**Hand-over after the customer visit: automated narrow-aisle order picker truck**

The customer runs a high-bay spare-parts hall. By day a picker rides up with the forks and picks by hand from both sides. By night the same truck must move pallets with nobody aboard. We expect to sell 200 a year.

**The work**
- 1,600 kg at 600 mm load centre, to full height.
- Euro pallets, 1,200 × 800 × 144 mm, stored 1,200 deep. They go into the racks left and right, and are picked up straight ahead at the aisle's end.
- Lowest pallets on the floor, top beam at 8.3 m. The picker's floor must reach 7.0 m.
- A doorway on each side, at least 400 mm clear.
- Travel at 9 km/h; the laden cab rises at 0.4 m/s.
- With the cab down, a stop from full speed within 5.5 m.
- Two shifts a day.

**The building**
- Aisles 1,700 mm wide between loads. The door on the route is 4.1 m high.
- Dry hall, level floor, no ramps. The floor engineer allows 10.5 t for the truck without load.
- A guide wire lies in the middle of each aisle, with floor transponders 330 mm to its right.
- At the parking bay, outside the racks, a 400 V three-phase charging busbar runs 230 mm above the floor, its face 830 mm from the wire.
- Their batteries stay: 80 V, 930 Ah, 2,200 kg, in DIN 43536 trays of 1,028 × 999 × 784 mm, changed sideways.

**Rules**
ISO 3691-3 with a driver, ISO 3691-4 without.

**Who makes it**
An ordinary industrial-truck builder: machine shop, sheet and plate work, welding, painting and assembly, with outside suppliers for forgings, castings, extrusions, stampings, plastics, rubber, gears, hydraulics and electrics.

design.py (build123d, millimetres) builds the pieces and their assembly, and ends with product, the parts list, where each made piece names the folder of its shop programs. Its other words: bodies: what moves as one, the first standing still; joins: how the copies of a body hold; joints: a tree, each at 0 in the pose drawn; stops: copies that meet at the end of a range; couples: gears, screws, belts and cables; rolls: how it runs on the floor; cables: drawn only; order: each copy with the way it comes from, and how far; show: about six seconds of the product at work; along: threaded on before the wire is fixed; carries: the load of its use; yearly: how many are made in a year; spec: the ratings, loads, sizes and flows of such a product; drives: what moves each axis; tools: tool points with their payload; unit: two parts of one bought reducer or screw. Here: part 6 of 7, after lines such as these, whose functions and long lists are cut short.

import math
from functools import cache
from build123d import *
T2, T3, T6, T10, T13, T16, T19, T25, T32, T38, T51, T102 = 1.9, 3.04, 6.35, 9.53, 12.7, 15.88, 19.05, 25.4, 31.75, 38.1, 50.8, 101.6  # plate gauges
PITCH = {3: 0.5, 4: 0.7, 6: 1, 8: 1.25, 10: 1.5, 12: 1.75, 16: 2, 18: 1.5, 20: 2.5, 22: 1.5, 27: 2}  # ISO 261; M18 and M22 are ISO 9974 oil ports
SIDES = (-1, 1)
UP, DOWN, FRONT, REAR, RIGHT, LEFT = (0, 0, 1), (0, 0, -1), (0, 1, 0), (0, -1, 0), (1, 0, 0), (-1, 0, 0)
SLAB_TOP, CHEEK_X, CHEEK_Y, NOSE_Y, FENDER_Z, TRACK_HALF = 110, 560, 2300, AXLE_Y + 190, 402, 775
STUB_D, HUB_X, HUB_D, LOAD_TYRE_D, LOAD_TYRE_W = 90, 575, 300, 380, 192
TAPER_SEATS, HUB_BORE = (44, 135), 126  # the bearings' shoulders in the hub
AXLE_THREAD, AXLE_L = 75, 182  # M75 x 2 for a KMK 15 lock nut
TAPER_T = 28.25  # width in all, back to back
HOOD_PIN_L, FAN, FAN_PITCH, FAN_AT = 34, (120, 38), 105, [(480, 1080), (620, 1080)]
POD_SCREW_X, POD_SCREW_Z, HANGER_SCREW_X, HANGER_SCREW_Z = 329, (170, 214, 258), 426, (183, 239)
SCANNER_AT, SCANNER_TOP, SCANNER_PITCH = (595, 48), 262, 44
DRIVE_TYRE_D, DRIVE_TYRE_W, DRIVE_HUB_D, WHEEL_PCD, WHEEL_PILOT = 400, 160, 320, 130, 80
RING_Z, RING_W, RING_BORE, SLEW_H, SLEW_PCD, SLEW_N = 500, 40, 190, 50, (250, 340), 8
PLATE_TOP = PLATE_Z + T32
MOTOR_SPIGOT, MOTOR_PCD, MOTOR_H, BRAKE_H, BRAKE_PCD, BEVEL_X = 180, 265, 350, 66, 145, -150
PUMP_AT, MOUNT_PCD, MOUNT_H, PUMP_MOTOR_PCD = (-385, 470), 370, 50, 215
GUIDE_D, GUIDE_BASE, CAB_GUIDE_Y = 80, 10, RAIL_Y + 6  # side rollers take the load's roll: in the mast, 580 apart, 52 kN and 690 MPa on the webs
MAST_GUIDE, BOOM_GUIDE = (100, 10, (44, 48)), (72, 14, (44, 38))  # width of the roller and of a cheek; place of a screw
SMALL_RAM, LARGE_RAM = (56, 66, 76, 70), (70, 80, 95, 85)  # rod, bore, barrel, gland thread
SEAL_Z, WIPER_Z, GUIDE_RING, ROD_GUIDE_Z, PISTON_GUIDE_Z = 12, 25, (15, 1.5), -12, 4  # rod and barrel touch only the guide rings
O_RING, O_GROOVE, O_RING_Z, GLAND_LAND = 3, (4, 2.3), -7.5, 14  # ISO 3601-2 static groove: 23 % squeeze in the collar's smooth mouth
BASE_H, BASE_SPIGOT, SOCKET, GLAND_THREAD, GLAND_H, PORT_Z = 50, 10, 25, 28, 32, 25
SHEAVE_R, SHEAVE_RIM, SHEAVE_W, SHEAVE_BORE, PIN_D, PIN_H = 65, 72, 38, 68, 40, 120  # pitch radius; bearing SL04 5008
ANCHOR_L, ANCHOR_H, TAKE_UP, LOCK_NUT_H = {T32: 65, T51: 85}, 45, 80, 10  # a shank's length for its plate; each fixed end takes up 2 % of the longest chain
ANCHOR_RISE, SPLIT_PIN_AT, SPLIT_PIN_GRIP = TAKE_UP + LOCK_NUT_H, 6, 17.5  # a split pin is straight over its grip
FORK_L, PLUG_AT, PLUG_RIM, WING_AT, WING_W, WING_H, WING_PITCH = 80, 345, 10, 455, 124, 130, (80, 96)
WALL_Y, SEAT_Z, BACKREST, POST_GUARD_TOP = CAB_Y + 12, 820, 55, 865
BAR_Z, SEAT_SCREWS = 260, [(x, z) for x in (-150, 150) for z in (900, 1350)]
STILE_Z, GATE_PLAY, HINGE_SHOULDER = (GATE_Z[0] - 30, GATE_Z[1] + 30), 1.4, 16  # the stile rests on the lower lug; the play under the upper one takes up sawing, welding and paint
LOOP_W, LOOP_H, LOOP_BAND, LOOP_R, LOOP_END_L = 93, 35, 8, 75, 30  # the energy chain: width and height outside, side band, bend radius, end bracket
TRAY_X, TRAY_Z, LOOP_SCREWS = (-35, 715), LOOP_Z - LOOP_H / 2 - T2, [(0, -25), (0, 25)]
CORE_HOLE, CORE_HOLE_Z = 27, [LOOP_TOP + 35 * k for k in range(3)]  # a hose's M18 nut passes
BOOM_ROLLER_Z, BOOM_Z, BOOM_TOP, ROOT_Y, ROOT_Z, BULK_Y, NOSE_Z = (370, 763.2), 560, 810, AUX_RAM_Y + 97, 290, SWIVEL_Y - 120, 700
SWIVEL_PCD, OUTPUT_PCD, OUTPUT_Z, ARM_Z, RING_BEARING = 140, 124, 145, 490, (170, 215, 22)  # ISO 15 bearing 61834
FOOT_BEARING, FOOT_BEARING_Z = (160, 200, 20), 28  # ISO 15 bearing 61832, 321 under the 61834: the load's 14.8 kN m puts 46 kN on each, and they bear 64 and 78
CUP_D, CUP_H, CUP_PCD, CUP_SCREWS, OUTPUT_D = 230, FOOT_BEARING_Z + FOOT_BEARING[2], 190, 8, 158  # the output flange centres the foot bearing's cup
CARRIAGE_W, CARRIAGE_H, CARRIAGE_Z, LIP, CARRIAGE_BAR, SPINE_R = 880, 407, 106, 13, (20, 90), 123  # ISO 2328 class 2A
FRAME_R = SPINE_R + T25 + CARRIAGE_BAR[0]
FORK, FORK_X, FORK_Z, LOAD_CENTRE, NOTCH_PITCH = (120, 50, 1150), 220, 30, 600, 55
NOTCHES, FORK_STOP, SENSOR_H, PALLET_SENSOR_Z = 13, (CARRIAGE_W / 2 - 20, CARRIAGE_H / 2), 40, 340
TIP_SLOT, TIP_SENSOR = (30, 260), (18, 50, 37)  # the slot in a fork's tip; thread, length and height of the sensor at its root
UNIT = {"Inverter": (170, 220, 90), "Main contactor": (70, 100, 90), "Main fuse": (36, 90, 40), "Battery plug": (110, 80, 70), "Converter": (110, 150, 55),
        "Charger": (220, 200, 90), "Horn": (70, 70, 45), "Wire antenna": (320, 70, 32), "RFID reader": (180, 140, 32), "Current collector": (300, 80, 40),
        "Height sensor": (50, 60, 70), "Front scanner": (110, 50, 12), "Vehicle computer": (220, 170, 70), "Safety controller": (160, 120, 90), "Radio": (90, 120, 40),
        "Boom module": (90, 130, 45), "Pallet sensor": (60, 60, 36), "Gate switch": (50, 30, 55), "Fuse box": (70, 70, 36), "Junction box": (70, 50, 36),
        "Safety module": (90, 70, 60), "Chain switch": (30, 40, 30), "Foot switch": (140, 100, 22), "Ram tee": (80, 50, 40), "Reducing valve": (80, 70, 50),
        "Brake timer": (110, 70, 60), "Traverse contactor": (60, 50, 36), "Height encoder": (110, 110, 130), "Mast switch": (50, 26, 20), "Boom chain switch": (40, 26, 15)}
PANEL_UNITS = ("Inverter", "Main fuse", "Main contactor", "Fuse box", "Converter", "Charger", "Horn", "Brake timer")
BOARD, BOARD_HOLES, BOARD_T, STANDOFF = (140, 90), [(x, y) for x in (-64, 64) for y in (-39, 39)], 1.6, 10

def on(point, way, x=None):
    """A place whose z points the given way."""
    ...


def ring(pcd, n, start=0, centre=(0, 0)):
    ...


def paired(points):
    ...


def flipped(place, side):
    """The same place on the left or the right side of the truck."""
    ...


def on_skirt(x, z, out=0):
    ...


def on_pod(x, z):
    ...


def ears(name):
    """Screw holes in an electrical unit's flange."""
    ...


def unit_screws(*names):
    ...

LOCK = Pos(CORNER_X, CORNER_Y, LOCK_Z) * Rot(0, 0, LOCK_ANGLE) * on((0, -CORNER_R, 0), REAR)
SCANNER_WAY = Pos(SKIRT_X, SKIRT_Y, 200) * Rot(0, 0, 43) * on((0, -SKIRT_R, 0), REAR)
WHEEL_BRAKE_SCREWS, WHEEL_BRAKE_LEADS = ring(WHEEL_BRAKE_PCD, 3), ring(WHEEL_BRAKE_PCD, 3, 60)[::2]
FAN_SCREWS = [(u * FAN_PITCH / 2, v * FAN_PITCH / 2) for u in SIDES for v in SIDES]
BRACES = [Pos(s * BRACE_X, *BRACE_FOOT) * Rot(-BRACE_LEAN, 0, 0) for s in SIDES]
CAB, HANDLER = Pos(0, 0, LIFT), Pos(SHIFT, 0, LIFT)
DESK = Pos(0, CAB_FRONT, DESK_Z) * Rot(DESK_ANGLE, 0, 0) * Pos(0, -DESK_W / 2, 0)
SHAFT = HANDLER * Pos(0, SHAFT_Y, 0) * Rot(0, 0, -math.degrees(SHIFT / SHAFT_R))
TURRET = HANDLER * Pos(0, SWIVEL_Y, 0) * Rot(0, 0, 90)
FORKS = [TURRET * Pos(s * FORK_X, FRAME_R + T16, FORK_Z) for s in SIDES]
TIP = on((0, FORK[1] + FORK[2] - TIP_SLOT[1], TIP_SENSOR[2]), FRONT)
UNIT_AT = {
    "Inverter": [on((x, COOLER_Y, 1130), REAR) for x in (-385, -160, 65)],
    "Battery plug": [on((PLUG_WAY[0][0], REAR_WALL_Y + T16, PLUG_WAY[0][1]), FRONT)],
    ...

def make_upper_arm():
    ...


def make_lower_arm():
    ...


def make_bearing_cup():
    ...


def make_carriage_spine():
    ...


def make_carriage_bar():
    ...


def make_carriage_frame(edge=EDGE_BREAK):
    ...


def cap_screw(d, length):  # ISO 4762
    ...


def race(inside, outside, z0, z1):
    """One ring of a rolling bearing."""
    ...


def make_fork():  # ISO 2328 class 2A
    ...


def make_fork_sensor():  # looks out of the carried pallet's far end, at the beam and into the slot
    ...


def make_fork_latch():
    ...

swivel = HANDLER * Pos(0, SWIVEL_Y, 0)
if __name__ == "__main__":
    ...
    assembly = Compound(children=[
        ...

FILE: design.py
        swivel * Pos(0, 0, ARM_Z + T25) * race(RING_BEARING[0], 192, -RING_BEARING[2], 0),  # Swivel inner ring-1
        swivel * Pos(0, 0, ARM_Z + T25) * race(192.04, RING_BEARING[1], -RING_BEARING[2], 0),  # Swivel outer ring-1
        swivel * Pos(0, 0, OUTPUT_Z) * race(FOOT_BEARING[0], 180, FOOT_BEARING_Z, CUP_H),  # Foot inner ring-1
        swivel * Pos(0, 0, OUTPUT_Z) * race(180.04, FOOT_BEARING[1], FOOT_BEARING_Z, CUP_H),  # Foot outer ring-1
        TURRET * Pos(0, 0, OUTPUT_Z) * make_bearing_cup(),  # Bearing cup-1
        *[TURRET * on((x, y, OUTPUT_Z - T25), DOWN) * cap_screw(10, 35) for x, y in ring(CUP_PCD, CUP_SCREWS)],  # Cup screw
        TURRET * Pos(0, 0, ARM_Z) * make_upper_arm(),  # Upper arm-1
        TURRET * Pos(0, 0, OUTPUT_Z - T25) * make_lower_arm(),  # Lower arm-1
        *[TURRET * on((x, y, OUTPUT_Z - T25), DOWN) * cap_screw(16, 45) for x, y in ring(OUTPUT_PCD, 8, 22.5)],  # Arm screw
        TURRET * Pos(0, SPINE_R, OUTPUT_Z) * make_carriage_spine(),  # Carriage spine-1
        *[TURRET * Pos(0, SPINE_R + T25, CARRIAGE_Z + z) * make_carriage_bar() for z in (LIP, CARRIAGE_H - LIP - CARRIAGE_BAR[1])],  # Carriage bar
        TURRET * Pos(0, FRAME_R, CARRIAGE_Z) * make_carriage_frame(),  # Carriage frame-1

        *[at * make_fork() for at in FORKS],  # Fork
        *[at * TIP * make_fork_sensor() for at in FORKS],  # Fork sensor
        *[at * Pos(0, -T16 / 2 - 1, CARRIAGE_Z + CARRIAGE_H + 24 - FORK_Z) * make_fork_latch() for at in FORKS],  # Fork latch
        *[TURRET * on((x, FRAME_R + T16, CARRIAGE_Z + z), FRONT) * cap_screw(12, 20) for x, z in paired([FORK_STOP])],  # Fork stop screw
    ])


# ======== Parts list
S355, S235, DC01, C45, CRMO, IRON, ROD = "structural steel S355", "mild steel S235", "steel DC01", "steel C45", "alloy steel 42CrMo4", "ductile iron", "hardened shaft steel"
GREY, PALE, DARK, YELLOW, BLACK, ZINC = "#757678 paint", "#a9aaac paint", "#26272a paint", "#ffb400 paint", "black plastic", "zinc steel"
PIECES, COUNT = {}, {}


def counted(names):
    """Reads "2 Side plate, Floor plate" and notes each count."""
    for item in names.split(", "):
        number, name = item.split(" ", 1) if item[0].isdigit() else (1, item)
        COUNT[name] = int(number)
        yield name


def made(material, finish, names, **more):
    for name in counted(names):
        PIECES[name] = {"folder": name.lower().replace(" ", "_"), "material": material, "finish": finish, **more}


def bought(names, what, finish=None, material=None, grams=None, threads=None, **more):
    for name in counted(names):
        PIECES[name] = {"bought": what, **{k: v for k, v in (("finish", finish), ("material", material), ("grams", grams), ("threads", threads)) if v}, **more}


def thread(d, z0, z1, points=((0, 0),), at=Location(), male=False, pitch=None):
    return [{"male": male, "d": d, "pitch": pitch or PITCH[d], "from": list((at * Pos(x, y, z0)).position), "to": list((at * Pos(x, y, z1)).position)} for x, y in points]


made(S355, GREY, "Floor plate, 2 Side plate, Rear bulkhead, Front bulkhead, Drive plate, Drive seat, 2 Bay hoop, 2 Battery bearer, Axle slab, 2 Axle cheek, 4 Cheek tie, 2 Deck strut, 2 Lower brace lug")
made(S235, GREY, "Left skirt, Right skirt, 2 Door jamb, Skirt door, 4 Hood lug, Lock catch, 2 Fender, 2 Battery lock, 2 Battery guide, Pump bracket")
made(S355, "steel", "2 Stub axle", threads=thread(AXLE_THREAD, AXLE_L, TAPER_SEATS[1] + TAPER_T + 3, male=True, pitch=2))
made(IRON, DARK, "2 Load wheel hub, Drive wheel hub")
made(CRMO, "blackened steel", "Ring gear, Pinion, Pinion shaft, 2 Sheave pin, Pulley pin, 2 Crosshead pin")
made(C45, "blackened steel", "6 Chain sheave")
made(C45, "steel", "2 Rack")
made("HDPE", "#e4e2d6 plastic", "Oil tank")
made("acetal (POM)", BLACK, "2 Hose pulley, Mast pulley")
made(DC01, ZINC, "Tank strap, Loop tray")
made("free-cutting steel 11SMnPb30", ZINC, "Main valve block, Boom valve block")
made("aluminium 5052-H32", "aluminium", "Cooling plate")
made("FR4", "green plastic", "2 Interface board")
made("ABS", "#ffb400 plastic", "Hood")
made("ABS", "#a9aaac plastic", "Top cover")
made("ABS", BLACK, "2 Hood rib")
made("PA12", "#c8283c plastic", "Left lamp insert, Right lamp insert")
made("resin", "white plastic", "Left lamp lens, Right lamp lens")  # clear resin, frosted
made(DC01, YELLOW, "Left bay panel, Right bay panel, 2 Battery panel, Battery lid, Battery hatch, Module shell, 2 Module side, Motor cowl, Cowl end")
made("aluminium 5052-H32", YELLOW, "Module lid")
made(S235, "#868789 paint", "Left scanner housing, Right scanner housing, 2 Scanner roof, Left scanner hanger, Right scanner hanger")
made(S355, GREY, "2 Outer rail, 2 Mast foot, 2 Column plate, 2 Column shell, 4 Ram steady, Window plate, 2 Mast boss, Cross tie, 2 Head web, 2 Head gusset, 2 Ram shelf, 2 Anchor lug")
made(S355, GREY, "4 Middle rail, 4 Stage yoke, Middle head, Inner head")
made(S235, GREY, "Head plate")
made(S355, DARK, "Hose guide, 4 Inner rail, Ram bed, 3 Inner tie, Ram stay, Top tie, 2 Crosshead, 10 Sheave cheek, 2 Chain keeper")
made(S355, "steel", "16 Roller stub, 5 Traverse stub")
made("wear steel 450 HB", "steel", "Track strip")
made(S355, DARK, "3 Ram base, 2 Main barrel, Auxiliary barrel, Free lift base, Free lift barrel")
for kind, number, ram in (("Ram", 3, SMALL_RAM), ("Free lift", 1, LARGE_RAM)):
    made(S355, DARK, f"{number} {kind} collar", threads=thread(ram[3], SOCKET + GLAND_THREAD, SOCKET, pitch=2))
    made(IRON, "blackened steel", f"{number} {kind} gland", threads=thread(ram[3], -GLAND_LAND - GLAND_THREAD, -GLAND_LAND - 4, male=True, pitch=2))
    made(IRON, "blackened steel", f"{number} {kind} piston")
    bought(f"{number} {kind} ring", f"ORING {ram[3] - O_RING}x{O_RING}")  # NBR, 90 Shore A
    for guide, d in (("rod", ram[0]), ("piston", ram[1])):
        bought(f"{number} {kind} {guide} guide", f"split {guide} guide ring {d} x {GUIDE_RING[0]} x {GUIDE_RING[1]}, glass-filled", BLACK, "acetal (POM)", 7, flexible=True)
    bought(f"{number} {kind} seal", f"rod seal ISO 5597 {ram[0]} x {ram[0] + 10} x 8", "blue plastic", "polyurethane rubber", 8)
    bought(f"{number} {kind} wiper", f"rod wiper ISO 6195 A {ram[0]} x {ram[0] + 8} x 5/8", "black rubber", "rubber NBR", 3)
made(ROD, "chrome", "2 Main rod, Auxiliary rod, Free lift rod")
made(S355, PALE, "2 Upper brace lug, 2 Brace tube, 4 Brace plug, 4 Brace saddle")
made(S235, YELLOW, "2 Module wing")
made(S355, GREY, "2 Carrier plate, Carrier tie, Carrier pan, Anchor bar, Cab floor, 2 Cab post, 2 Roof beam, 2 Roof bar, 6 Roof slat, 2 Front post, 4 Gate lug, 2 Gate stop")
made("PC", "clear", "Mast guard")
made(DC01, DARK, "Desk apron")
made(S235, GREY, "Back wall, Guard frame, 2 Post guard")
made(S235, DARK, "Console, 2 Gate stile, 2 Gate hoop, 2 Gate panel")
made("rubber NBR", "black rubber", "Floor mat")
made(S355, YELLOW, "Traverse plate, 2 Traverse rail, 2 Rack ledge, 2 Frame end, Frame front, 2 Buffer ear, 2 Auxiliary rail, Auxiliary core, Auxiliary foot, Auxiliary stay, Auxiliary cap")
made(S355, YELLOW, "Lower bracket, Bracket stop, Upper bracket, 2 Bracket gusset, Roller lug, Loop driver, 2 Boom side, Boom root, Boom bulkhead, Boom floor, Boom anchor, Nose plate")
made(S235, YELLOW, "Boom lid")
made(S355, YELLOW, "Upper arm, Lower arm, Bearing cup, Carriage spine, 2 Carriage bar, Carriage frame")

# All screws are class 10.9 and go in with thread locker.
for screws, size in (("4 Door screw, Pinion screw, 4 Pump motor screw", "12x25"), ("3 Ram screw", "12x30"), ("Free lift screw, 12 Flange screw", "12x55"), ("6 Wheel screw, 4 Piston screw", "16x40"), ("8 Gearbox screw", "12x90"),
                     ("8 Slewing screw", "12x50"), ("4 Motor screw", "12x35"), ("3 Brake screw", "8x80"), ("2 Encoder screw", "4x10"), ("8 Gearmotor screw, 2 Pump screw", "10x30"),
                     ("4 Mount screw", "10x20"), ("2 Strap screw, 4 Lock screw, 8 Disc screw", "8x16"), ("4 Block screw", "10x110"), ("4 Cooling plate screw, 32 Side roller screw", "8x25"),
                     (f"{len(unit_screws(*UNIT_AT))} Unit screw, 6 Display screw, 2 Sensor screw", "6x12"), ("8 Board screw", "3x6"), ("4 Apron screw", "3x5"), ("4 Mast screw", "20x50"), ("8 Head screw", "16x65"),
                     ("4 Crown screw", "12x40"), ("2 Crosshead screw", "16x50"), ("4 Bracket screw", "16x60"), ("4 Clevis bolt", "20x70"), ("8 Saddle screw", "8x20"),
                     ("26 Rack screw", "10x70"), ("2 Earth screw", "6x10"), ("8 Arm screw", "16x45"), (f"{CUP_SCREWS} Cup screw", "10x35"),
                     ("8 Track screw", "8x60"), ("6 Wheel brake screw", "12x70"), ("2 Fork stop screw", "12x20")):
    bought(screws, f"ISO4762 M{size}", "blackened steel")
for screws, size in (("16 Panel screw, 8 Deck screw, 4 Scanner screw, 4 Module screw, 4 Console screw, 4 Cowl screw, 4 Boom lid screw, 4 Tray screw, 4 Loop screw", "6x12"),
                     ("10 Housing screw", "8x12"), ("4 Hanger screw, 4 Seat screw", "8x16"), ("4 Cap screw", "8x20"), ("8 Fan screw", "4x10")):
    bought(screws, f"ISO7380 M{size}", "blackened steel")
bought("12 Anchor nut, 4 Clevis nut", "ISO7040 M20")
bought("6 Anchor lock nut", "ISO4035 M20")
bought("12 Split pin", "opened split pin ISO1234 5 x 32, in 20 mm pin, zinc-plated steel", ZINC, "steel", 5, set=True)
bought("4 Brace nut", "ISO4032 M20")
bought("4 Hanger nut", "ISO4032 M8")
bought("2 Brace rod", "ROD M20x330")
bought("2 Brace stud", "ROD M20x70")
bought("4 Hood pin", f"weld-in locating pin with a conical tip, 10 x {HOOD_PIN_L}", "steel", "steel", 17)
bought("8 Guard screw", "flanged button screw ISO 7380-2 M6 x 16", "blackened steel", "steel", 5, thread(6, 0, -16, male=True))
bought("4 Hinge screw", f"shoulder screw ISO 7379 12 x {HINGE_SHOULDER}, M10", "blackened steel", "steel", 40, thread(10, -HINGE_SHOULDER, -HINGE_SHOULDER - 16, male=True))
bought("8 Standoff", "hexagon standoff M3 x 10, male and female", "brass", "brass", 2, thread(3, 0, -3, male=True) + thread(3, STANDOFF, 3))
bought("10 Circlip", "shaft circlip DIN 471 40 x 1.75", "blackened steel", "spring steel", 6, flexible=True)
bought("Motor key", "parallel key DIN 6885 A 10 x 8 x 63", "steel", C45, 38)
bought("5 End washer", "shaft end washer 13 x 50 x 4", ZINC, "steel", 57)
bought("4 Clevis", "clevis DIN 71752 G 20 x 40, M20", ZINC, "steel", 550, thread(20, FORK_L, 40))
for anchors, length in (("6 Adjusting anchor", ANCHOR_RISE + ANCHOR_L[T32]), ("2 Main chain anchor, 2 Boom chain anchor", ANCHOR_L[T51]), ("2 Chain anchor", ANCHOR_L[T32])):
    bought(anchors, f"leaf chain anchor bolt M20 x {length} for BL 644, cross-drilled", "blackened steel", "steel", 300 + 2 * length, thread(20, 0, -length, male=True))
bought("2 Loop end", f"end bracket of an energy chain, 25 x {LOOP_W - 2 * LOOP_BAND} inside, radius {LOOP_R}, 940 long", ZINC, "steel", 450, thread(6, LOOP_H / 2, 8.5, LOOP_SCREWS))
bought("Wire end", "draw-wire end fitting M6", "steel", "stainless steel 304", 10, thread(6, 0, -9, male=True))
bought("2 Axle nut", "bearing nut with locking insert KMK 15, M75 x 2", "steel", "steel", 290, thread(AXLE_THREAD, 0, 13, pitch=2))
bought("2 Load tyre", "press-on polyurethane tyre 380 x 192 - 300", "#2e2a26 plastic", "polyurethane on a steel band", 17000)
bought("Drive tyre", "press-on polyurethane tyre 400 x 160 - 320", "#b8733c plastic", "polyurethane on a steel band", 15000)
bought("4 Wheel bearing cup", "taper roller bearing 30216, 80 x 140 x 28.25", "ground steel", "bearing steel 100Cr6", 528)
bought("4 Wheel bearing cone", "taper roller bearing 30216, 80 x 140 x 28.25", "ground steel", "bearing steel 100Cr6", 1072)
bought("2 Hub seal", "rotary shaft seal 100 x 140 x 12", "black rubber", "rubber NBR", 120)
bought("2 Shaft seal", "rotary shaft seal 50 x 72 x 8", "black rubber", "rubber NBR", 25)
bought("Bearing cap", "rubber-covered sealing cap 62 x 7", "black rubber", "rubber NBR", 20)
bought("4 Cover washer", "body washer 6.4 x 15 x 1.6", ZINC, "steel", 2)
for grommets, hole, wall, grams in (("Lid grommet", 22.5, 2, 2), ("6 Mast grommet", CORE_HOLE, 5, 3), ("2 Skirt grommet", 14, 10, 2), ("Harness grommet", 26, 16, 6), ("Plate grommet", 18, 25, 6),
                                    ("2 Bracket grommet", 18, 38, 8), ("2 Tie grommet", 18, 25, 6)):
    bought(grommets, f"open rubber grommet for a {hole} hole in a {wall} mm wall", "black rubber", "rubber EPDM", grams)
bought("4 Tube plug", "ribbed plug for a square tube 60 x 60", BLACK, "TPE", 25)
bought("2 Post plug", "ribbed plug for a rectangular tube 100 x 40", BLACK, "TPE", 25)
bought("2 Earth tag", "earth ring terminal DIN 46234, M6", "steel", "copper", 2)
bought("2 Hub cap", "rubber-covered sealing cap 140", "black rubber", "rubber NBR", 160)
bought("6 Sheave inner ring, 6 Sheave outer ring", "sealed cylindrical roller bearing SL04 5008, 40 x 68 x 38", "ground steel", "bearing steel 100Cr6", 280)
bought("Shaft inner ring, Shaft outer ring", "greased spherical roller bearing 22207, 35 x 72 x 23", "ground steel", "bearing steel 100Cr6", 220)
bought("Floating inner ring, Floating outer ring", "greased toroidal roller bearing C 2207, 35 x 72 x 23", "ground steel", "bearing steel 100Cr6", 220)
bought("Swivel inner ring, Swivel outer ring", "ball bearing 61834-2RS, 170 x 215 x 22", "ground steel", "bearing steel 100Cr6", 950)
bought("Foot inner ring, Foot outer ring", "ball bearing 61832-2RS, 160 x 200 x 20", "ground steel", "bearing steel 100Cr6", 620)
bought("12 Mast roller", "radial mast roller bearing 147.4 x 36, bore 50", "ground steel", "bearing steel 100Cr6", 4100)
bought("4 Boom roller, Carrying roller", "radial mast roller bearing 107.4 x 36, bore 50", "ground steel", "bearing steel 100Cr6", 2000)
bought("4 Traverse roller", "combined roller bearing 107.4 x 36 with side-thrust roller, bore 50", "ground steel", "bearing steel 100Cr6", 2000)
bought("12 Side roller", f"mast side roller bearing {GUIDE_D} x {MAST_GUIDE[0]} in its bracket, 95 kN", "ground steel", "bearing steel 100Cr6", 5100)
bought("4 Boom side roller", f"mast side roller bearing {GUIDE_D} x {BOOM_GUIDE[0]} in its bracket, 70 kN", "ground steel", "bearing steel 100Cr6", 4000)
bought("2 Roller track", "battery roller track 980 long, nine steel rollers 50, 2,000 kg", ZINC, "steel", 12000)
SLEWING_RING, GEARBOX = "sealed four-point ball slewing bearing 210 x 380 x 50", "helical-bevel wheel gearbox 20:1, 1500 N m, on taper rollers in oil"
bought("Slewing inner ring", SLEWING_RING, "ground steel", "bearing steel 100Cr6", 11000)
bought("Slewing outer ring", SLEWING_RING, "ground steel", "bearing steel 100Cr6", 15000, thread(12, SLEW_H, SLEW_H - 25, ring(SLEW_PCD[1], SLEW_N, 22.5)))
bought("Gearbox case", GEARBOX, DARK, "cast iron", 62000, thread(12, RING_Z, RING_Z - 24, ring(SLEW_PCD[0], SLEW_N)))
bought("Gearbox input", GEARBOX, "ground steel", "steel", 1600)
bought("Bevel shaft", GEARBOX, "ground steel", "steel", 11000)
bought("Wheel shaft", GEARBOX, "ground steel", "steel", 11000, thread(16, 0, -16, ring(WHEEL_PCD, 6)))
MOTOR, BRAKE = "synchronous reluctance motor 80 V 8 kW 2800 rpm, 70 N m peak", "spring-applied brake 60 N m, 24 V, bore 30, 165 x 66"
bought("Traction stator", MOTOR, DARK, "steel", 44000, thread(8, MOTOR_H, MOTOR_H - 18, ring(BRAKE_PCD, 3)))
bought("Traction rotor", MOTOR, "steel", "steel", 21000)
bought("Brake magnet", BRAKE, ZINC, "steel", 6400, thread(4, BRAKE_H, BRAKE_H - 10, paired([(38, 0)])))
bought("Brake disc", BRAKE, "blackened steel", "steel", 700)
WHEEL_BRAKE = "spring-applied four-disc wheel brake 750 N m, 24 V 3 A"
bought("2 Wheel brake magnet", WHEEL_BRAKE, ZINC, "steel", 8600, thread(12, CHEEK_X - HUB_X, CHEEK_X - HUB_X + 22, WHEEL_BRAKE_SCREWS))
bought("2 Wheel brake discs", WHEEL_BRAKE, "blackened steel", "steel", 4700)
bought("Travel encoder", "two-channel hollow-shaft safety encoder 58, 24 V", "aluminium", "aluminium", 300)
STEERING = "planetary gear motor 80 V 1 kW 64:1, 230 N m, with two-channel angle encoder"
TRAVERSING = "planetary gear motor 80 V 1.7 kW 80:1, 385 N m, hollow shaft, with safe torque off, a separately fed 24 V spring brake and multi-turn encoder"
bought("Steering motor", STEERING, "aluminium", "aluminium", 13000)
bought("Steering output", STEERING, "steel", "steel", 4000, thread(12, RING_Z - 1 - PLATE_TOP, RING_Z + 24 - PLATE_TOP))
bought("Traverse motor", TRAVERSING, "aluminium", "aluminium", 13500)
bought("Traverse output", TRAVERSING, "steel", "steel", 2000)
ACTUATOR = "helical hydraulic rotary actuator 180 degrees, 1900 N m at 160 bar, hollow shaft, with end stops and twin load-holding valves"
bought("Actuator body", ACTUATOR, GREY, "steel", 48000, thread(12, NOSE_Z - OUTPUT_Z, NOSE_Z - OUTPUT_Z - 24, ring(SWIVEL_PCD, 12, 15)))
bought("Actuator shaft", ACTUATOR, "steel", "steel", 27000, thread(16, 0, 22, ring(OUTPUT_PCD, 8, 22.5)))
bought("4 Rubber mount", "rubber buffer mount 50 x 50 M10, stud 28 mm and tapped hole", "black rubber", "rubber NR", 190, thread(10, 0, -28, male=True) + thread(10, MOUNT_H, MOUNT_H - 12))
bought("2 Stage buffer", "rubber stop buffer 50 x 30 M10", "#c4c4c4 rubber", "rubber NR", 110, thread(10, 0, -28, male=True))
bought("6 Stop buffer", "rubber stop buffer 30 x 20 M8", "#c4c4c4 rubber", "rubber NR", 35, thread(8, 0, -18, male=True))
bought("Pump motor", "synchronous reluctance pump motor 80 V 25 kW S3", DARK, "steel", 98000, thread(12, 0, 20, ring(PUMP_MOTOR_PCD, 4, 45)) + thread(10, -8, 14, paired([(68, 0)])))
bought("Gear pump", "low-noise gear pump 32 cm3, 250 bar, reversible", "aluminium", "aluminium", 6500)
bought("Return filter", "tank-top return filter 100 l/min", "aluminium", "aluminium", 1100)
bought("Filler cap", "push-in filler breather 25", "red plastic", "PA6", 60)
bought("Tank outlet", "spin-weld hose nipple 38", "#e4e2d6 plastic", "HDPE", 40)
bought("5 Solenoid valve", "proportional two-way seated cartridge valve M27 x 2, shut both ways without current, 24 V 1.2 A, with manual override", BLACK, "steel", 620, thread(27, 0, -15, male=True))
bought("3 Holding valve", "solenoid-opened check cartridge valve M27 x 2, 100 l/min, free toward the ram, 24 V 1.2 A, with manual override", BLACK, "steel", 620, thread(27, 0, -15, male=True))
bought("Pressure sensor", "two-channel pressure sensor 400 bar, 24 V, M22 x 1.5", "steel", "stainless steel 304", 160, thread(22, 0, -12, male=True))
bought("2 Swivel valve", "three-way cartridge valve M22 x 1.5, 24 V 1.2 A", BLACK, "steel", 480, thread(22, 0, -12, male=True))
bought("Relief valve", "pressure relief cartridge M27 x 2, 100 l/min, set to 230 bar", ZINC, "steel", 380, thread(27, 0, -15, male=True))
for unions, d in (("6 Hose union", 18), ("2 Lift union", 22)):
    bought(unions, f"straight union ISO 8434-1, M{d} x 1.5", ZINC, "steel", 4 * d, thread(d, 0, -12, male=True))
bought("4 Screw plug", "oil port plug DIN 908 M18 x 1.5 with captive seal", ZINC, "steel", 36, thread(18, 0, -12, male=True))
bought("2 Hose elbow", "adjustable elbow ISO 8434-1, M22 x 1.5", ZINC, "steel", 170, thread(22, 0, -12, male=True))
bought("Ram tee", "hydraulic tee block with three unions, 250 bar", ZINC, "steel", 1100)
bought("Reducing valve", "hydraulic pressure reducing and relieving valve in a line body with four unions, 250 bar, set to 160 bar", ZINC, "steel", 2100)
bought("4 Bleed screw", "hydraulic bleed screw M6 x 8 with a captive copper sealing ring", ZINC, "steel", 5, thread(6, 0, -7, male=True))
bought("4 Burst valve", "hose-burst valve with swivel elbow, M18 x 1.5", ZINC, "steel", 150, thread(18, 0, -12, male=True))
bought("2 Fork", "forged fork arm ISO 2328 2A, 120 x 50 x 1150, drilled for a tip sensor", DARK, CRMO, 70000,
       thread(16, CARRIAGE_Z + CARRIAGE_H + 24 - FORK_Z, CARRIAGE_Z + CARRIAGE_H - FORK_Z, [(0, -T16 / 2 - 1)]) + thread(TIP_SENSOR[0], 0, -TIP_SENSOR[1] - 5, at=TIP, pitch=1))
bought("2 Fork sensor", "fork-tip laser distance sensor 24 V, 3 m, M18 x 1", "steel", "stainless steel 304", 70, thread(TIP_SENSOR[0], 0, -TIP_SENSOR[1], male=True, pitch=1))
bought("2 Fork latch", "spring-loaded fork latch pin M16", ZINC, "steel", 120, thread(16, 0, -22, male=True))
bought("Seat", "folding driver's seat with headrest", BLACK, "vinyl on a steel frame", 16000, thread(8, 0, -20, SEAT_SCREWS, on((0, 0, -SEAT_Z), REAR)))
BATTERY, SCANNER = "lead-acid traction battery 80 V 930 Ah, DIN 43536", "safety laser scanner 24 V, 9 m field"
COLLECTOR = "busbar current collector 400 V 16 A, three phases and earth, on a self-locking linear actuator 24 V 200 N, CAN"
bought("Battery tray", BATTERY, "#5b5e62 paint", "steel", 250000)
bought("Battery cells", BATTERY, "#3a3634 plastic", "lead and acid in PP", 1950000)
for units, what, grams in (("3 Inverter", "fan-cooled motor inverter 80 V 550 A with safe torque off, CAN", 4500), ("Battery plug", "battery connector 80 V 640 A", 900),
                           ("Main fuse", "fuse 80 V 500 A in its holder", 250), ("Main contactor", "contactor 80 V 800 A, coil 24 V", 1200),
                           ("Fuse box", "fuse and terminal box 80 V, with fuses of 10, 30 and 50 A", 250), ("Junction box", "sealed terminal box 80 V 30 A", 150),
                           ("Converter", "isolated converter 80 V to 24 V 25 A", 1300), ("Charger", "isolated on-board charger 400 V to 80 V 40 A, with input fuses", 6000), ("Horn", "horn 24 V", 250),
                           ("2 Wire antenna", "inductive guide-wire antenna 24 V, CAN", 900), ("RFID reader", "floor transponder reader 24 V, CAN", 900),
                           ("Current collector", COLLECTOR, 3200), ("Collector head", COLLECTOR, 1100), ("2 Front scanner", "compact safety laser scanner 24 V, 9 m field", 1200),
                           ("2 Height sensor", "optical distance sensor 24 V, 15 m", 250), ("Vehicle computer", "fanless vehicle computer 24 V 40 W", 2600),
                           ("Safety controller", "two-channel safety controller 24 V", 900), ("Radio", "wireless LAN client 5 GHz 24 V", 350),
                           ("2 Gate switch", "two-channel gate switch 24 V with a permanent holding magnet, 60 N", 150),
                           ("Boom module", "sealed valve module 24 V with two-channel safety inputs, CANopen Safety", 600),
                           ("Traverse contactor", "contactor 80 V 60 A with a mirror contact, coil 24 V", 350),
                           ("Brake timer", "two-channel safety off-delay relay 24 V, 2 x 3 A, with a capacitor store for 6 s", 700),
                           ("Height encoder", "two-channel draw-wire safety encoder 24 V, 10 m", 2400), ("Mast switch", "two-channel inductive safety switch 24 V, 15 mm", 120),
                           ("2 Boom chain switch", "slack-chain switch with sprung shoe, two channels, 24 V", 70),
                           ("2 Safety module", "two-channel safety module 24 V, CANopen Safety, with two force-guided 16 A relays in series and four 2 A safe outputs", 450),
                           ("4 Chain switch", "slack-chain switch with sprung lever, two channels, 24 V", 110), ("Foot switch", "dead-man foot switch, two channels, 24 V", 500),
                           ("Pallet sensor", "pallet lidar 24 V, with sockets for two sensors", 200)):
    bought(units, what, "aluminium" if grams > 1250 else BLACK, "aluminium" if grams > 1250 else "PA6-GF30", grams)
bought("2 Scanner body", SCANNER, "#f2c500 paint", "aluminium", 1000, thread(6, 0, -12, [(0, s * SCANNER_PITCH / 2) for s in SIDES]))
bought("2 Scanner optics", SCANNER, BLACK, "PC", 300)
bought("2 Scanner cap", SCANNER, "#868789 paint", "aluminium", 400)
bought("Swivel sensor", "two-channel contactless angle sensor 24 V on a bridge", BLACK, "PA6-GF30", 220)
bought("Swivel magnet", "position magnet on a press-in carrier 40", ZINC, "stainless steel 304", 110)
bought("2 Bay fan", "axial fan 120 x 120 x 38, 24 V 12 W, 250 m3/h", BLACK, "PA6-GF30", 320, thread(4, 0, 12, FAN_SCREWS))
bought("2 Light unit", "push-in LED light unit 24 V 3 W in a ribbed rubber body", "black rubber", "rubber EPDM", 25)
PANEL_THREAD = thread(22, 0, -14, male=True)
bought("Hood lock", "cam lock M22 x 28, cam 45", "chrome", "zinc", 80, thread(22, 0, -26, male=True))
bought("Lock tongue", "cam lock M22 x 28, cam 45", ZINC, "steel", 30)
bought("Lock nut, 16 Panel nut", "ring nut M22 x 1.5", "brass", "brass", 14, thread(22, 0, 6))
bought("Touch screen", "touch display 6 inch 24 V", BLACK, "PC", 450, thread(6, 0, 12, paired([(50, 0)])))
bought("Touch glass", "touch display 6 inch 24 V", "#27343f plastic", "glass", 60)
bought("2 Status display", "status display 4 inch 24 V", "#8e93a6 plastic", "PC", 320, thread(6, 0, 12, paired([(50, 0)])))
bought("2 Status glass", "status display 4 inch 24 V", "#3c4654 plastic", "glass", 30)
for devices, what, finish, grams in (("2 Red button", "push button 22 mm, red, lit 24 V", "red plastic", 40), ("Black button", "push button 22 mm, black", BLACK, 40),
                                     ("2 Key switch", "key switch 22 mm, two positions", "chrome", 70), ("3 Stop button", "emergency stop button 22 mm, 2 NC", "red plastic", 60),
                                     ("2 Warning lamp", "LED warning spot 24 V 6 W", "chrome", 400), ("Aerial", "dome aerial 5 GHz", "white plastic", 90),
                                     ("Stub aerial", "stub aerial 5 GHz", "#9a9a9a plastic", 60),
                                     ("2 Harness socket", "keyed circular socket M22, 12 poles", BLACK, 40), ("Steering knob", "steering knob with encoder and two-channel hand sensor 24 V", BLACK, 250),
                                     ("Drive lever", "drive and lift lever with two-channel hand sensor 24 V", BLACK, 200)):
    bought(devices, what, finish, "PA6", grams, PANEL_THREAD)
bought("2 Warning lens", "LED warning spot 24 V 6 W", "#c89468 plastic", "PC", 50)


def each(names):
    """The copies in "Hood, Side plate, Pinion-1, Mast roller-3..6"; a name without a number stands for all its copies."""
    copies = []
    for item in names.split(", "):
        name, _, numbers = (item, "", "") if item[0] == "@" else item.partition("-")
        first, last = (numbers.split("..") * 2)[:2] if numbers else (1, COUNT.get(name))
        copies += [name] if name[0] == "@" else [f"{name}-{k}" for k in range(int(first), int(last) + 1)]
    return copies


def screws_of(units):
    """The unit screws of "Horn" or of "Chain switch-3..4"."""
    name, numbers = units.partition("-")[0], [int(copy.partition("-")[2]) for copy in each(units)]
    before, n = len(unit_screws(*list(UNIT_AT)[:list(UNIT_AT).index(name)])), len(ears(name))
    return f"Unit screw-{before + n * (numbers[0] - 1) + 1}..{before + n * numbers[-1]}"


def with_screws(*names):
    return ", ".join(f"{name}, {screws_of(name)}" for name in names)


def joined(how, *pairs):
    """Joins each copy of the longer list to its neighbour in the shorter one."""
    joins = []
    for pair in pairs:
        many, few = sorted(map(each, pair.split(" + ")), key=len, reverse=True)
        joins += [[copy, few[k * len(few) // len(many)], how] for k, copy in enumerate(many)]
    return joins


def put(names, way=None, travel=300, together=False):
    """One step for each name in the list."""
    lots = [each(names)] if together else map(each, names.split(", "))
    return [{"put": lot, **({"from": list(way), "travel": travel} if way else {})} for lot in lots]


def guided(names, *moves):
    """Comes in by several straight moves, given from its place outward."""
    return [{"put": each(names), "path": [list(move) for move in moves]}]


def from_sides(names, way=RIGHT, travel=300):
    """The left half of each name's copies from the left, the right half from the right."""
    steps = []
    for copies in map(each, names.split(", ")):
        half = len(copies) // 2
        steps += [{"put": lot, "from": [s * way[0], way[1], way[2]], "travel": travel} for s, lot in zip(SIDES, (copies[:half], copies[half:]))]
    return steps


def group(name, *steps):
    return [{"group": name, "steps": sum(steps, [])}]


def normal(place):
    return tuple(Plane(place).z_dir)


def ram_steps(name, kind, k, screw, barrel, rod):
    def own(pieces):
        return ", ".join(f"{kind} {piece}-{k}" for piece in pieces.split(", "))

    return group(name, put(barrel), put(own("base"), DOWN), put(own("collar"), UP),
                 group(f"{name} rod", put(rod), put(f"{own('piston, piston guide')}, Piston screw-{screw}", DOWN)), put(f"@{name} rod", UP, 2800),
                 group(f"{name} gland", put(own("gland")), put(own("rod guide, seal, wiper"), UP), put(own("ring"), DOWN), put(f"Bleed screw-{screw}", REAR, 30)), put(f"@{name} gland", UP))


def fixed_end(k):
    """The pieces that hold the fixed ends of the main (1), free-lift (2) or auxiliary (3) chains."""
    return ", ".join(f"{name}-{2 * k - 1}..{2 * k}" for name in ("Adjusting anchor", "Anchor lock nut", "Anchor nut", "Split pin"))


def lifting_end(k):
    anchors = ("Main chain anchor", "Chain anchor", "Boom chain anchor")[k - 1]
    return f"{anchors}, Anchor nut-{2 * k + 5}..{2 * k + 6}, Split pin-{2 * k + 5}..{2 * k + 6}"


def anchor_steps(names):
    anchors, *lock_nuts, nuts, pins = names.split(", ")
    locked = [group(anchor.lower(), put(anchor), put(lock, DOWN)) + put(f"@{anchor.lower()}", UP, 100) for locks in lock_nuts for anchor, lock in zip(each(anchors), each(locks))]
    return (sum(locked, []) or put(anchors, UP, 100)) + put(nuts, DOWN, 60) + from_sides(pins, travel=35)


def sheave_steps(k, way):
    return group(f"sheave {k}", put(f"Chain sheave-{k}"), put(f"Sheave inner ring-{k}, Sheave outer ring-{k}", RIGHT, together=True)) + put(f"@sheave {k}", way, 160)


def crosshead_steps(k):
    fork = group(f"crosshead {k}", put(f"Crosshead-{k}"), from_sides(f"Sheave cheek-{2 * k + 5}..{2 * k + 6}"), put(f"Chain keeper-{k}", UP))
    return (fork + put(f"@crosshead {k}, Crosshead screw-{k}", UP) + put(f"Hose pulley-{k}", REAR) + put(f"Crosshead pin-{k}", RIGHT)
            + sheave_steps(2 * k + 1, LEFT) + sheave_steps(2 * k + 2, RIGHT) + from_sides(f"Circlip-{2 * k + 5}..{2 * k + 6}", travel=20))


def load_wheel_steps(k, s):
    out, back = (s, 0, 0), (-s, 0, 0)
    wheel = group(f"load wheel {k}", put(f"Load wheel hub-{k}"), put(f"Load tyre-{k}", out),
                  put(f"Wheel bearing cup-{2 * k - 1}, Wheel bearing cone-{2 * k - 1}", back, together=True), put(f"Hub seal-{k}", back),
                  put(f"Wheel bearing cup-{2 * k}, Wheel bearing cone-{2 * k}", out, together=True),
                  put(f"Wheel brake magnet-{k}, Wheel brake discs-{k}", back, together=True), put(f"Disc screw-{4 * k - 3}..{4 * k}", back))
    return wheel + put(f"@load wheel {k}, Axle nut-{k}, Hub cap-{k}", out) + put(f"Wheel brake screw-{3 * k - 2}..{3 * k}", back, 100)


def roller_steps(first, last, way=RIGHT):
    return from_sides(f"Side roller-{first}..{last}, Side roller screw-{2 * first - 1}..{2 * last}, Mast roller-{first}..{last}", way, 100)


def into_cab(name, way):
    """An electrical unit comes in by the right doorway."""
    return guided(name, Vector(way) * 100, (0, -150, 0), (900, 0, 0)) + put(screws_of(name), way, 100)


def scanner_steps(k, s, hand):
    wall = flipped(on_pod(HANGER_SCREW_X, 0), s)
    return (group(f"scanner housing {k}", put(f"{hand} scanner housing"), put(f"Scanner roof-{k}", UP),
                  group(f"scanner {k}", put(f"{hand} scanner hanger"), put(f"Hanger nut-{2 * k - 1}..{2 * k}", normal(wall * Rot(180, 0, 0))),
                        put(f"Scanner body-{k}, Scanner optics-{k}, Scanner cap-{k}", DOWN, together=True),
                        put(f"Scanner screw-{2 * k - 1}..{2 * k}", UP)),
                  put(f"@scanner {k}", DOWN), put(f"Hanger screw-{2 * k - 1}..{2 * k}", normal(wall)))
            + put(f"@scanner housing {k}", (s, -1, 0)) + put(f"Housing screw-{3 * k - 2}..{3 * k}", normal(on_skirt(s, 0))) + put(f"Housing screw-{2 * k + 5}..{2 * k + 6}", (s, 0, 0)))


def brace_steps(k):
    up = normal(BRACES[0])
    down = tuple(-v for v in up)
    return group(f"brace {k}", put(f"Brace tube-{k}"), put(f"Brace plug-{2 * k}", up), put(f"Brace plug-{2 * k - 1}, Brace rod-{k}, Brace nut-{2 * k}, Brace nut-{2 * k - 1}, Clevis-{2 * k - 1}", down, 400),
                 put(f"Brace stud-{k}, Clevis-{2 * k}", up)) + put(f"@brace {k}", OFF_BRACE)


OFF_BRACE, ONTO_BRACE = (normal(BRACES[0] * on((0, 0, 0), way)) for way in (REAR, FRONT))
ORDER = sum([
    # Chassis weldment
    put("Floor plate"), put("Rear bulkhead", REAR), put("Front bulkhead, Axle slab", FRONT), put("Drive plate", REAR), put("Drive seat", UP), from_sides("Side plate"), put("Battery bearer, Battery guide", UP, 1300),
    put("Axle cheek, Cheek tie, Fender, Lower brace lug, Deck strut", UP, 400), from_sides("Stub axle"), put("Left skirt, Right skirt", REAR, 400), put("Door jamb", DOWN, 500),
    put("Bay hoop", UP, 900), put("Hood lug, Lock catch", REAR), put("Hood pin", UP, 40),
    # Load wheels and underfloor sensors
    load_wheel_steps(1, -1), load_wheel_steps(2, 1),
    put(with_screws("Wire antenna", "RFID reader"), DOWN, 40), put("Earth tag-2, Earth screw-2", DOWN, 40), put("Current collector, Collector head", RIGHT, together=True), put(screws_of("Current collector"), RIGHT),
    put(with_screws("Front scanner"), FRONT), put(with_screws("Height sensor-1", "Height encoder", "Ram tee", "Reducing valve"), UP),
    put("Roller track", UP, 700), guided("Track screw-1..4", (0, 80, 0), (0, 0, 700)), guided("Track screw-5..8", (0, -80, 0), (0, 0, 700)), put(with_screws("Battery plug"), FRONT, 100),
    # Power electronics
    group("power panel", put("Cooling plate"), put(with_screws(*PANEL_UNITS, "Safety module-1"), REAR), put("Earth tag-1, Earth screw-1", REAR),
          put("Standoff-1..4, Interface board-1, Board screw-1..4", REAR)), put("@power panel", REAR, 800), put("Cooling plate screw, Harness grommet", REAR, 60),
    from_sides("Skirt grommet", normal(SCANNER_WAY)),
    # Drive and steering
    group("wheel drive", put("Gearbox case, Gearbox input, Bevel shaft, Wheel shaft", together=True), group("drive wheel", put("Drive wheel hub"), put("Drive tyre", RIGHT)),
          put("@drive wheel, Wheel screw", RIGHT), put("Ring gear", UP), put("Slewing inner ring, Slewing outer ring", UP, together=True), put("Gearbox screw", UP)),
    put("@wheel drive", DOWN, 700), put("Slewing screw", UP, 80), put("Traction stator, Traction rotor", UP, 180, True), put("Motor screw", UP, 60),
    put("Brake magnet, Brake disc", UP, 120, True), put("Brake screw, Travel encoder, Encoder screw", UP, 100),
    put("Steering motor, Steering output", UP, 160, True), put("Gearmotor screw-1..4", UP, 60), put("Pinion-1, End washer-1, Pinion screw", DOWN, 100),
    # Hydraulics
    group("main valves", put("Main valve block"), put("Solenoid valve, Holding valve, Relief valve", UP), put("Screw plug-2..4, Lift union, Hose union-1..2", FRONT),
          from_sides("Hose elbow"), put("Pressure sensor", RIGHT)),
    put("@main valves, Block screw-1..2", UP, 800), put("Rubber mount", UP, 60),
    group("pump unit", put("Pump motor"), put("Pump bracket, Pump motor screw, Gear pump, Pump screw", DOWN)), guided("@pump unit", (0, 0, 155), (0, -330, 0), (0, 0, 900)), put("Mount screw", UP, 500),
    group("tank", put("Oil tank"), put("Return filter, Filler cap", UP, 650), put("Tank outlet", DOWN)), put("@tank, Tank strap", UP, 800), put("Strap screw", UP, 40),
    # Outer mast, then the stages from below
    group("mast", put("Window plate"), put("Mast boss, Anchor lug, Hose guide", FRONT), put("Cross tie, Head web, Head gusset", REAR), put("Column plate, Ram shelf, Ram steady, Column shell", FRONT),
          *(group(f"outer rail {k}", put(f"Outer rail-{k}"), put(f"Roller stub-{k}", (-s, 0, 0))) + put(f"@outer rail {k}", FRONT) for k, s in enumerate(SIDES, 1)),
          put("Mast foot", DOWN), put("Head plate, Upper brace lug", REAR), put("Stage buffer", UP), anchor_steps(fixed_end(1)),
          roller_steps(1, 2, LEFT), put(with_screws("Chain switch-1..2", "Mast switch"), FRONT),
          group("middle stage", put("Stage yoke-1"), put("Middle rail-2, Middle rail-4, Middle rail-1, Middle rail-3", FRONT), put("Stage yoke-2..4", REAR), put("Sheave cheek-1..6", DOWN),
                from_sides("Roller stub-3..4"), from_sides("Roller stub-5..6", LEFT, 100), roller_steps(3, 4), roller_steps(5, 6, LEFT)),
          put("@middle stage", DOWN, 3700),
          sheave_steps(1, DOWN), sheave_steps(2, DOWN), put("Mast pulley", FRONT), from_sides("Sheave pin", LEFT, 80), put("Pulley pin", RIGHT, 125),
          *(from_sides(f"Circlip-{k}..{k + 1}", travel=20) for k in (1, 3, 5)),
          group("inner stage", put("Ram bed"), put("Inner rail-2, Inner rail-4, Inner rail-1, Inner rail-3", FRONT), put("Inner tie, Top tie, Ram stay", REAR),
                from_sides("Roller stub-7..8"), roller_steps(7, 8), put("Stop buffer-3..4", UP), anchor_steps(lifting_end(1)), anchor_steps(fixed_end(2))),
          put("@inner stage", DOWN, 3700),
          *(ram_steps(f"main ram {k}", "Ram", k, k, f"Main barrel-{k}", f"Main rod-{k}") + put(f"@main ram {k}", UP, 2900) for k in (1, 2)),
          *(guided(copy, *first, (-s * 330, 0, 0), (0, 0, 1100), (0, -400, 0)) for k, s in enumerate(SIDES, 1)
            for copy, *first in ((f"End washer-{k + 1}", (0, 0, -40), (0, -62, 0)), (f"Ram screw-{k}", (0, 0, -40), (0, -62, 0)), (f"Burst valve-{k}", (0, -17, 0), (0, 0, 40)))),
          put("Middle head, Head screw", UP)),
    put("@mast", UP, 1700), put("Mast screw-1..2", UP, 100), put("Mast screw-3..4", REAR, 100),
    # Cab with traverse frame
    group("cab", put("Anchor bar"), from_sides("Carrier plate"), put("Carrier tie, Cab floor", UP, 900), put("Carrier pan", DOWN), from_sides("Roller stub-9..12"),
          put("Traverse plate, Traverse rail, Rack ledge, Frame end, Frame front", FRONT),
          put("Buffer ear", DOWN), put("Track strip, Front post, Cab post, Post guard, Roof beam, Roof bar, Roof slat", UP), put("Back wall, Guard frame, Gate lug", FRONT, 200), put("Gate stop", REAR, 100),
          roller_steps(9, 12), put(with_screws("Chain switch-3..4"), REAR), into_cab("Foot switch", UP),
          put("Tube plug-1, Tube plug-3, Tie grommet", REAR), put("Tube plug-2, Tube plug-4, Mast guard, Guard screw", FRONT), put("Post plug", UP, 40),
          put("Rack", FRONT), put("Rack screw-1..13", UP, 80), put("Rack screw-14..26", DOWN, 80), from_sides("Stop buffer-1..2", LEFT, 60), put("Floor mat", UP, 400),
          put("Seat", FRONT), put("Seat screw", REAR), put(with_screws("Gate switch"), REAR, 100), *(into_cab(name, REAR) for name in ("Junction box", "Traverse contactor", "Safety module-2")),
          group("loop tray", put("Loop tray"), put("Loop end-1", UP), put("Loop screw-1..2", DOWN)), put("@loop tray, Tray screw", FRONT), put("Wire end", DOWN, 60),
          group("console", put("Console"), put("Standoff-5..8, Interface board-2, Board screw-5..8", REAR, 30), put("Status display-2, Status glass-2", normal(DESK), together=True),
                put("Stop button-3, Steering knob, Drive lever", normal(DESK)), put("Display screw-5..6, Panel nut-13..15", normal(DESK * Rot(180, 0, 0)), 50), put("Desk apron, Apron screw", REAR)),
          *(group(f"gate {k}", put(f"Gate stile-{k}"), put(f"Gate hoop-{k}", FRONT), put(f"Gate panel-{k}", (s, 0, 0))) + put(f"@gate {k}", (-s, 0, 0), 100) for k, s in enumerate(SIDES, 1)),
          put("@console", UP, 600), put("Console screw", FRONT),
          put("Hinge screw-1, Hinge screw-3", DOWN, 40), put("Hinge screw-2, Hinge screw-4", UP, 60), anchor_steps(lifting_end(2))),
    put("@cab", UP, 3000),
    group("free lift", ram_steps("free lift ram", "Free lift", 1, 4, "Free lift barrel", "Free lift rod"),
          put("@free lift ram"), crosshead_steps(1)), put("@free lift", UP, 3600), put("End washer-5, Free lift screw", DOWN),
    group("crown", put("Inner head"), put("Stop buffer-5..6", DOWN)), put("@crown, Crown screw", UP),
    guided("Burst valve-4", (0, -17, 0), (120, 0, 300), (0, 2500, 0)),
    # Load handler
    group("auxiliary mast", put("Auxiliary core"), from_sides("Auxiliary rail"), put("Auxiliary foot", DOWN), put("Auxiliary stay", FRONT), put("Upper bracket, Bracket gusset, Roller lug, Traverse stub-5, Loop driver", REAR),
          put("Traverse stub-3..4, Traverse roller-3..4", DOWN, 100), put("Carrying roller, Mast grommet-1..3", REAR), put("Mast grommet-4..6", FRONT), put("Bracket grommet", DOWN, 60),
          put("Floating inner ring, Floating outer ring", DOWN, together=True), put("Shaft seal-2", DOWN),
          put("Pinion shaft", DOWN, 900), put("Motor key", tuple(Plane(SHAFT).x_dir), 12), put("Traverse motor, Traverse output", UP, together=True), put("Gearmotor screw-5..8", UP, 60),
          group("cowl", put("Motor cowl"), put("Cowl end", REAR)), put("@cowl", UP, 400), from_sides("Cowl screw"), anchor_steps(fixed_end(3)),
          put("Loop end-2", DOWN, 60), put("Loop screw-3..4", UP, 60)),
    put("@auxiliary mast", UP, 40),
    group("lower bracket", put("Lower bracket"), put("Bracket stop, Traverse stub-1..2, Traverse roller-1..2", UP), put("Shaft inner ring, Shaft outer ring", UP, together=True),
          put("Shaft seal-1", UP), put("Bearing cap", DOWN)),
    put("@lower bracket, Bracket screw", DOWN, 100),

    group("boom", put("Boom root"), put("Boom anchor", REAR), put("Boom floor, Boom bulkhead", FRONT), put("Nose plate", UP),
          *(group(f"boom side {k}", put(f"Boom side-{k}"), put(f"Roller stub-{2 * k + 11}..{2 * k + 12}", (-s, 0, 0))) + put(f"@boom side {k}", (s, 0, 0)) for k, s in enumerate(SIDES, 1)),
          put("Boom roller-1..2", RIGHT, 30), put("Boom roller-3..4", LEFT, 30), from_sides("Boom side roller", LEFT, 40),
          guided("Side roller screw-25..28", (105, 0, 0), (0, -300, 0)), guided("Side roller screw-29..32", (-105, 0, 0), (0, -300, 0)), anchor_steps(lifting_end(3)),
          put(with_screws("Height sensor-2"), DOWN, 100), put(with_screws("Boom chain switch"), REAR, 60),
          group("boom valves", put("Boom valve block"), put("Swivel valve", UP), put("Hose union-3..4", FRONT), from_sides("Hose union-5..6"), put("Screw plug-1", RIGHT)),
          put("@boom valves, Block screw-3..4, Boom module", UP), put(screws_of("Boom module"), RIGHT, 20),
          put("Actuator body, Actuator shaft", DOWN, 700, True), put("Flange screw, Swivel magnet, Swivel sensor, Sensor screw", UP), put("Swivel inner ring, Swivel outer ring", DOWN, 500, True),
          put("Foot inner ring, Foot outer ring", DOWN, 100, True),
          group("fork carriage", put("Carriage frame"), put("Carriage bar, Carriage spine, Upper arm, Lower arm", RIGHT), put(with_screws("Pallet sensor"), LEFT),
                put("Bearing cup", RIGHT, 300), put("Cup screw, Plate grommet", DOWN)),  # the cup's screws are tightened last, once the output flange has centred it
          put("@fork carriage, Arm screw", DOWN, 500), put("Boom lid, Boom lid screw", UP)),
    put("@boom", UP, 2600),
    group("auxiliary lift", ram_steps("auxiliary ram", "Ram", 3, 3, "Auxiliary barrel", "Auxiliary rod"), put("@auxiliary ram"), crosshead_steps(2)),
    put("@auxiliary lift", UP, 2600), put("End washer-4, Ram screw-3", DOWN), guided("Burst valve-3", (0, -17, 0), (0, 0, 680), (300, 0, 0)),
    put("Auxiliary cap, Cap screw", UP), put("Fork-1", REAR, 290), put("Fork-2", FRONT, 290), put("Fork latch", UP, 60), put("Fork stop screw", LEFT, 60), put("Fork sensor", LEFT),
    # Battery, covers, braces and module
    put("Battery tray, Battery cells", RIGHT, 1300, True), from_sides("Battery lock"), put("Lock screw", UP, 40), from_sides("Battery panel"), put("Battery lid, Deck screw-5..8, Battery hatch", UP, 130),
    put("Skirt door", REAR), from_sides("Door screw", normal(on_skirt(1, 0))), scanner_steps(1, -1, "Left"), scanner_steps(2, 1, "Right"),
    put("Top cover, Cover washer, Deck screw-1..4, Lid grommet", UP),
    group("hood", put("Hood"), put("Hood rib, Left lamp insert, Right lamp insert, Light unit", FRONT), put("Left lamp lens, Right lamp lens", REAR),
          put("Hood lock", normal(LOCK)), put("Lock nut", normal(LOCK * Rot(180, 0, 0)), 60)),
    guided("@hood", (0, 0, 26), (0, -400, 0)),
    guided("Lock tongue", Plane(LOCK).z_dir * -8, (0, 0, -25), (0, 180, 0), (400, 0, 0)),  # it comes on its lock, and the key turns it under the catch
    group("fan panel", put("Left bay panel"), put("Bay fan", RIGHT), put("Fan screw", LEFT)), put("@fan panel", LEFT), put("Right bay panel", RIGHT), from_sides("Panel screw"),
    brace_steps(1), brace_steps(2), put("Clevis bolt", RIGHT, 90), put("Clevis nut", LEFT, 50),
    group("module", put("Module shell"), from_sides("Module side, Module wing"), put("Touch screen, Touch glass", REAR, together=True), put("Status display-1, Status glass-1", REAR, together=True),
          put("Red button, Black button, Key switch", REAR), put("Display screw-1..4, Panel nut-1..5", FRONT, 50), put("Warning lamp, Warning lens", UP, together=True), put("Aerial", UP),
          put("Stub aerial", DOWN), put("Panel nut-16", UP, 50),
          put("Panel nut-6..8", DOWN, 50), from_sides("Harness socket, Stop button-1..2"), from_sides("Panel nut-9..10, Panel nut-11..12", LEFT, 50),
          group("controls", put("Module lid"), put(with_screws("Vehicle computer", "Safety controller", "Radio"), REAR)),
          put("@controls", FRONT), put("Module screw-1..2", DOWN), put("Module screw-3..4", UP)),
    put("@module", OFF_BRACE, 400), put("Brace saddle-1..2, Brace saddle-3..4", ONTO_BRACE, 100), put("Saddle screw", OFF_BRACE, 100),
], [])

WELDS = joined(  # MAG fillet welds
    "weld", "Floor plate + Side plate, Rear bulkhead, Front bulkhead", "Side plate + Rear bulkhead", "Side plate + Front bulkhead", "Drive plate + Side plate, Rear bulkhead, Drive seat",
    "Axle slab + Side plate, Front bulkhead, Axle cheek", "Side plate + Left skirt, Right skirt", "Door jamb + Left skirt, Right skirt", "Side plate-1 + Bay hoop, Battery bearer",
    "Side plate-2 + Bay hoop, Battery bearer", "Bay hoop-1 + Hood lug, Lock catch", "Hood lug + Hood pin", "Axle cheek + Fender", "Axle cheek + Stub axle", "Rear bulkhead + Lower brace lug",
    "Axle cheek + Cheek tie", "Side plate + Cheek tie", "Rear bulkhead + Deck strut", "Front bulkhead + Deck strut", "Rear bulkhead, Front bulkhead + Battery guide",
    "Scanner roof + Left scanner housing, Right scanner housing", "Left scanner hanger + Hanger nut-1..2", "Right scanner hanger + Hanger nut-3..4",
    "Window plate + Column plate, Mast boss, Cross tie, Head web, Head gusset, Hose guide, Ram shelf, Anchor lug", "Column plate + Outer rail", "Column plate + Ram shelf", "Column plate + Mast foot",
    "Window plate + Column shell, Ram steady", "Column plate + Column shell", "Column plate + Ram steady", "Column shell + Ram steady",
    "Outer rail + Mast foot", "Head plate + Column plate, Outer rail, Head web, Upper brace lug", "Head web-1 + Head gusset", "Outer rail + Roller stub-1..2",
    "Middle rail-1, Middle rail-3 + Middle rail-2, Middle rail-4", *(f"Middle rail-{k} + Stage yoke" for k in range(1, 5)), "Stage yoke-4 + Sheave cheek-1..6",
    "Middle rail-1, Middle rail-3, Middle rail-2, Middle rail-4, Inner rail-1, Inner rail-3 + Roller stub-3..8", "Inner rail-1, Inner rail-3 + Inner rail-2, Inner rail-4",
    "Inner rail-2 + Ram bed, Inner tie, Top tie", "Inner rail-4 + Ram bed, Inner tie, Top tie", "Inner tie-2 + Ram stay",
    "Main barrel, Auxiliary barrel, Free lift barrel + Ram base, Free lift base", "Main barrel, Auxiliary barrel, Free lift barrel + Ram collar, Free lift collar",
    "Crosshead + Sheave cheek-7..10", "Chain keeper + Sheave cheek-7..10", "Brace tube + Brace plug", "Module shell + Module side", "Module side + Module wing",
    *(f"Carrier plate-{k} + Carrier tie, Carrier pan, Anchor bar, Cab floor, Traverse plate" for k in (1, 2)), "Carrier tie + Anchor bar, Cab floor", "Carrier plate + Roller stub-9..12",
    "Cab post + Post guard", "Guard frame + Cab post, Back wall, Roof bar-1", "Gate hoop + Gate panel", "Track strip + Traverse plate, Traverse rail-2",
    "Cab floor + Cab post, Post guard, Front post, Back wall, Traverse plate", "Cab post + Roof beam", "Cab post + Back wall", "Cab post + Gate lug", "Front post + Gate stop", "Roof bar-1 + Roof beam, Roof slat",
    "Roof bar-2 + Roof beam, Roof slat", "Gate stile + Gate hoop", "Traverse plate + Traverse rail, Rack ledge, Frame end, Buffer ear, Carrier pan", "Traverse rail + Rack ledge",
    "Rack ledge-1 + Frame end", "Rack ledge-2 + Frame end", "Frame front + Frame end, Rack ledge",
    "Auxiliary rail-1 + Auxiliary core, Auxiliary foot, Auxiliary stay, Upper bracket", "Auxiliary rail-2 + Auxiliary core, Auxiliary foot, Auxiliary stay, Upper bracket",
    "Auxiliary rail + Bracket gusset", "Auxiliary rail-2 + Loop driver", "Upper bracket + Bracket gusset", "Lower bracket + Bracket stop", "Lower bracket + Traverse stub-1..2", "Motor cowl + Cowl end",
    "Upper bracket + Traverse stub-3..5", "Roller lug + Upper bracket, Bracket gusset, Traverse stub-5",
    "Boom side-1 + Boom root, Boom bulkhead, Boom floor, Boom anchor, Nose plate", "Boom side-2 + Boom root, Boom bulkhead, Boom floor, Boom anchor, Nose plate",
    "Boom root + Boom anchor, Boom floor", "Boom bulkhead + Boom floor, Nose plate", "Boom side + Roller stub-13..16", "Carriage spine + Upper arm, Lower arm, Carriage bar", "Carriage frame + Carriage bar")
PRESS_FITS = joined(
    "press", "Load wheel hub + Load tyre", "Load wheel hub + Wheel bearing cup", "Stub axle + Wheel bearing cone", "Load wheel hub + Hub seal", "Load wheel hub + Hub cap", "Drive wheel hub + Drive tyre",
    "Traction rotor + Gearbox input, Brake disc",  # these two slide on splines
    "Roller stub + Mast roller, Boom roller", "Traverse stub + Traverse roller, Carrying roller", "Chain sheave + Sheave outer ring", "Pinion shaft + Motor key, Shaft inner ring, Floating inner ring",
    "Shaft outer ring, Floating outer ring + Lower bracket, Upper bracket", "Actuator body + Swivel inner ring", "Upper arm + Swivel outer ring", "Actuator shaft + Swivel magnet",
    "Actuator body + Foot inner ring", "Bearing cup + Foot outer ring",
    "Shaft seal + Lower bracket, Upper bracket", "Lower bracket + Bearing cap", "Roof beam + Tube plug", "Front post + Post plug", "Light unit + Left lamp insert, Right lamp insert")
BONDS = joined("glue", "Hood + Hood rib, Left lamp insert, Right lamp insert", "Left lamp insert, Right lamp insert + Left lamp lens, Right lamp lens", "Cab floor + Floor mat")
TANK_JOINS = joined("snap", "Oil tank + Return filter, Filler cap")  # the filter's head is also screwed down on its gasket
TANK_JOINS += joined("weld", "Oil tank + Tank outlet")  # by spinning

# The clips and ties that hold them are left out
FRAMES = {"cab": CAB, "auxiliary mast": HANDLER, "boom": HANDLER, "fork carriage": HANDLER}
HOSE, POWER, PLUS, SIGNAL = "black rubber", "orange plastic", "red plastic", "grey plastic"


def route(d, finish, *way, bend=None):
    """Runs from corner to corner, with bends of 3.2 diameters unless the line or a corner has its own radius.

    A name changes the body that carries it. A place at either end is a plug, left along its axis.
    """
    body, corners, through, bend = "chassis", [], [], bend or 3.2 * d
    for k, item in enumerate(way):
        if isinstance(item, str):
            body = item
        elif isinstance(item, Location):
            corners += [(body, (item * Pos(0, 0, z)).position, bend) for z in ((5 * d, 0) if corners else (0, 5 * d))]
        else:
            corners.append((body, (FRAMES.get(body, Pos()) * Pos(*item[:3])).position, item[3] if item[3:] else bend))
    legs = [(b[1] - a[1]).normalized() for a, b in zip(corners, corners[1:])]
    for (body, p, r), a, b in zip(corners, [legs[0], *legs], [*legs, legs[-1]]):
        half = math.radians(a.get_angle(b)) / 2
        middle = [(p + (b - a).normalized() * r * (1 / math.cos(half) - 1), (a + b).normalized())] if half > 0.4 else []
        for q, heading in ((p - a * r * math.tan(half), a), *middle, (p + b * r * math.tan(half), b)):
            if not through or (q - Vector(through[-1][1])).length >= 1:
                through.append([body, list(q), list(heading)])
    return {"d": d, "finish": finish, "through": through}


def over(wheel, x=0, r=SHEAVE_R):
    """Two corners that lay a line over a sheave or a pulley, from back to front."""
    return [(wheel.position.X + x, wheel.position.Y + s * r, wheel.position.Z + r, r) for s in SIDES]


def plug(name, side=UP, u=0, v=0, k=0):
    """A socket on an electrical unit, in the middle of its face (UP) or of one of its sides, shifted by u and v."""
    w, h, d = UNIT[name]
    return UNIT_AT[name][k] * on((side[0] * w / 2 + u, side[1] * (h / 2 - 1) + v, (side[2] + 1) * d / 2), side)
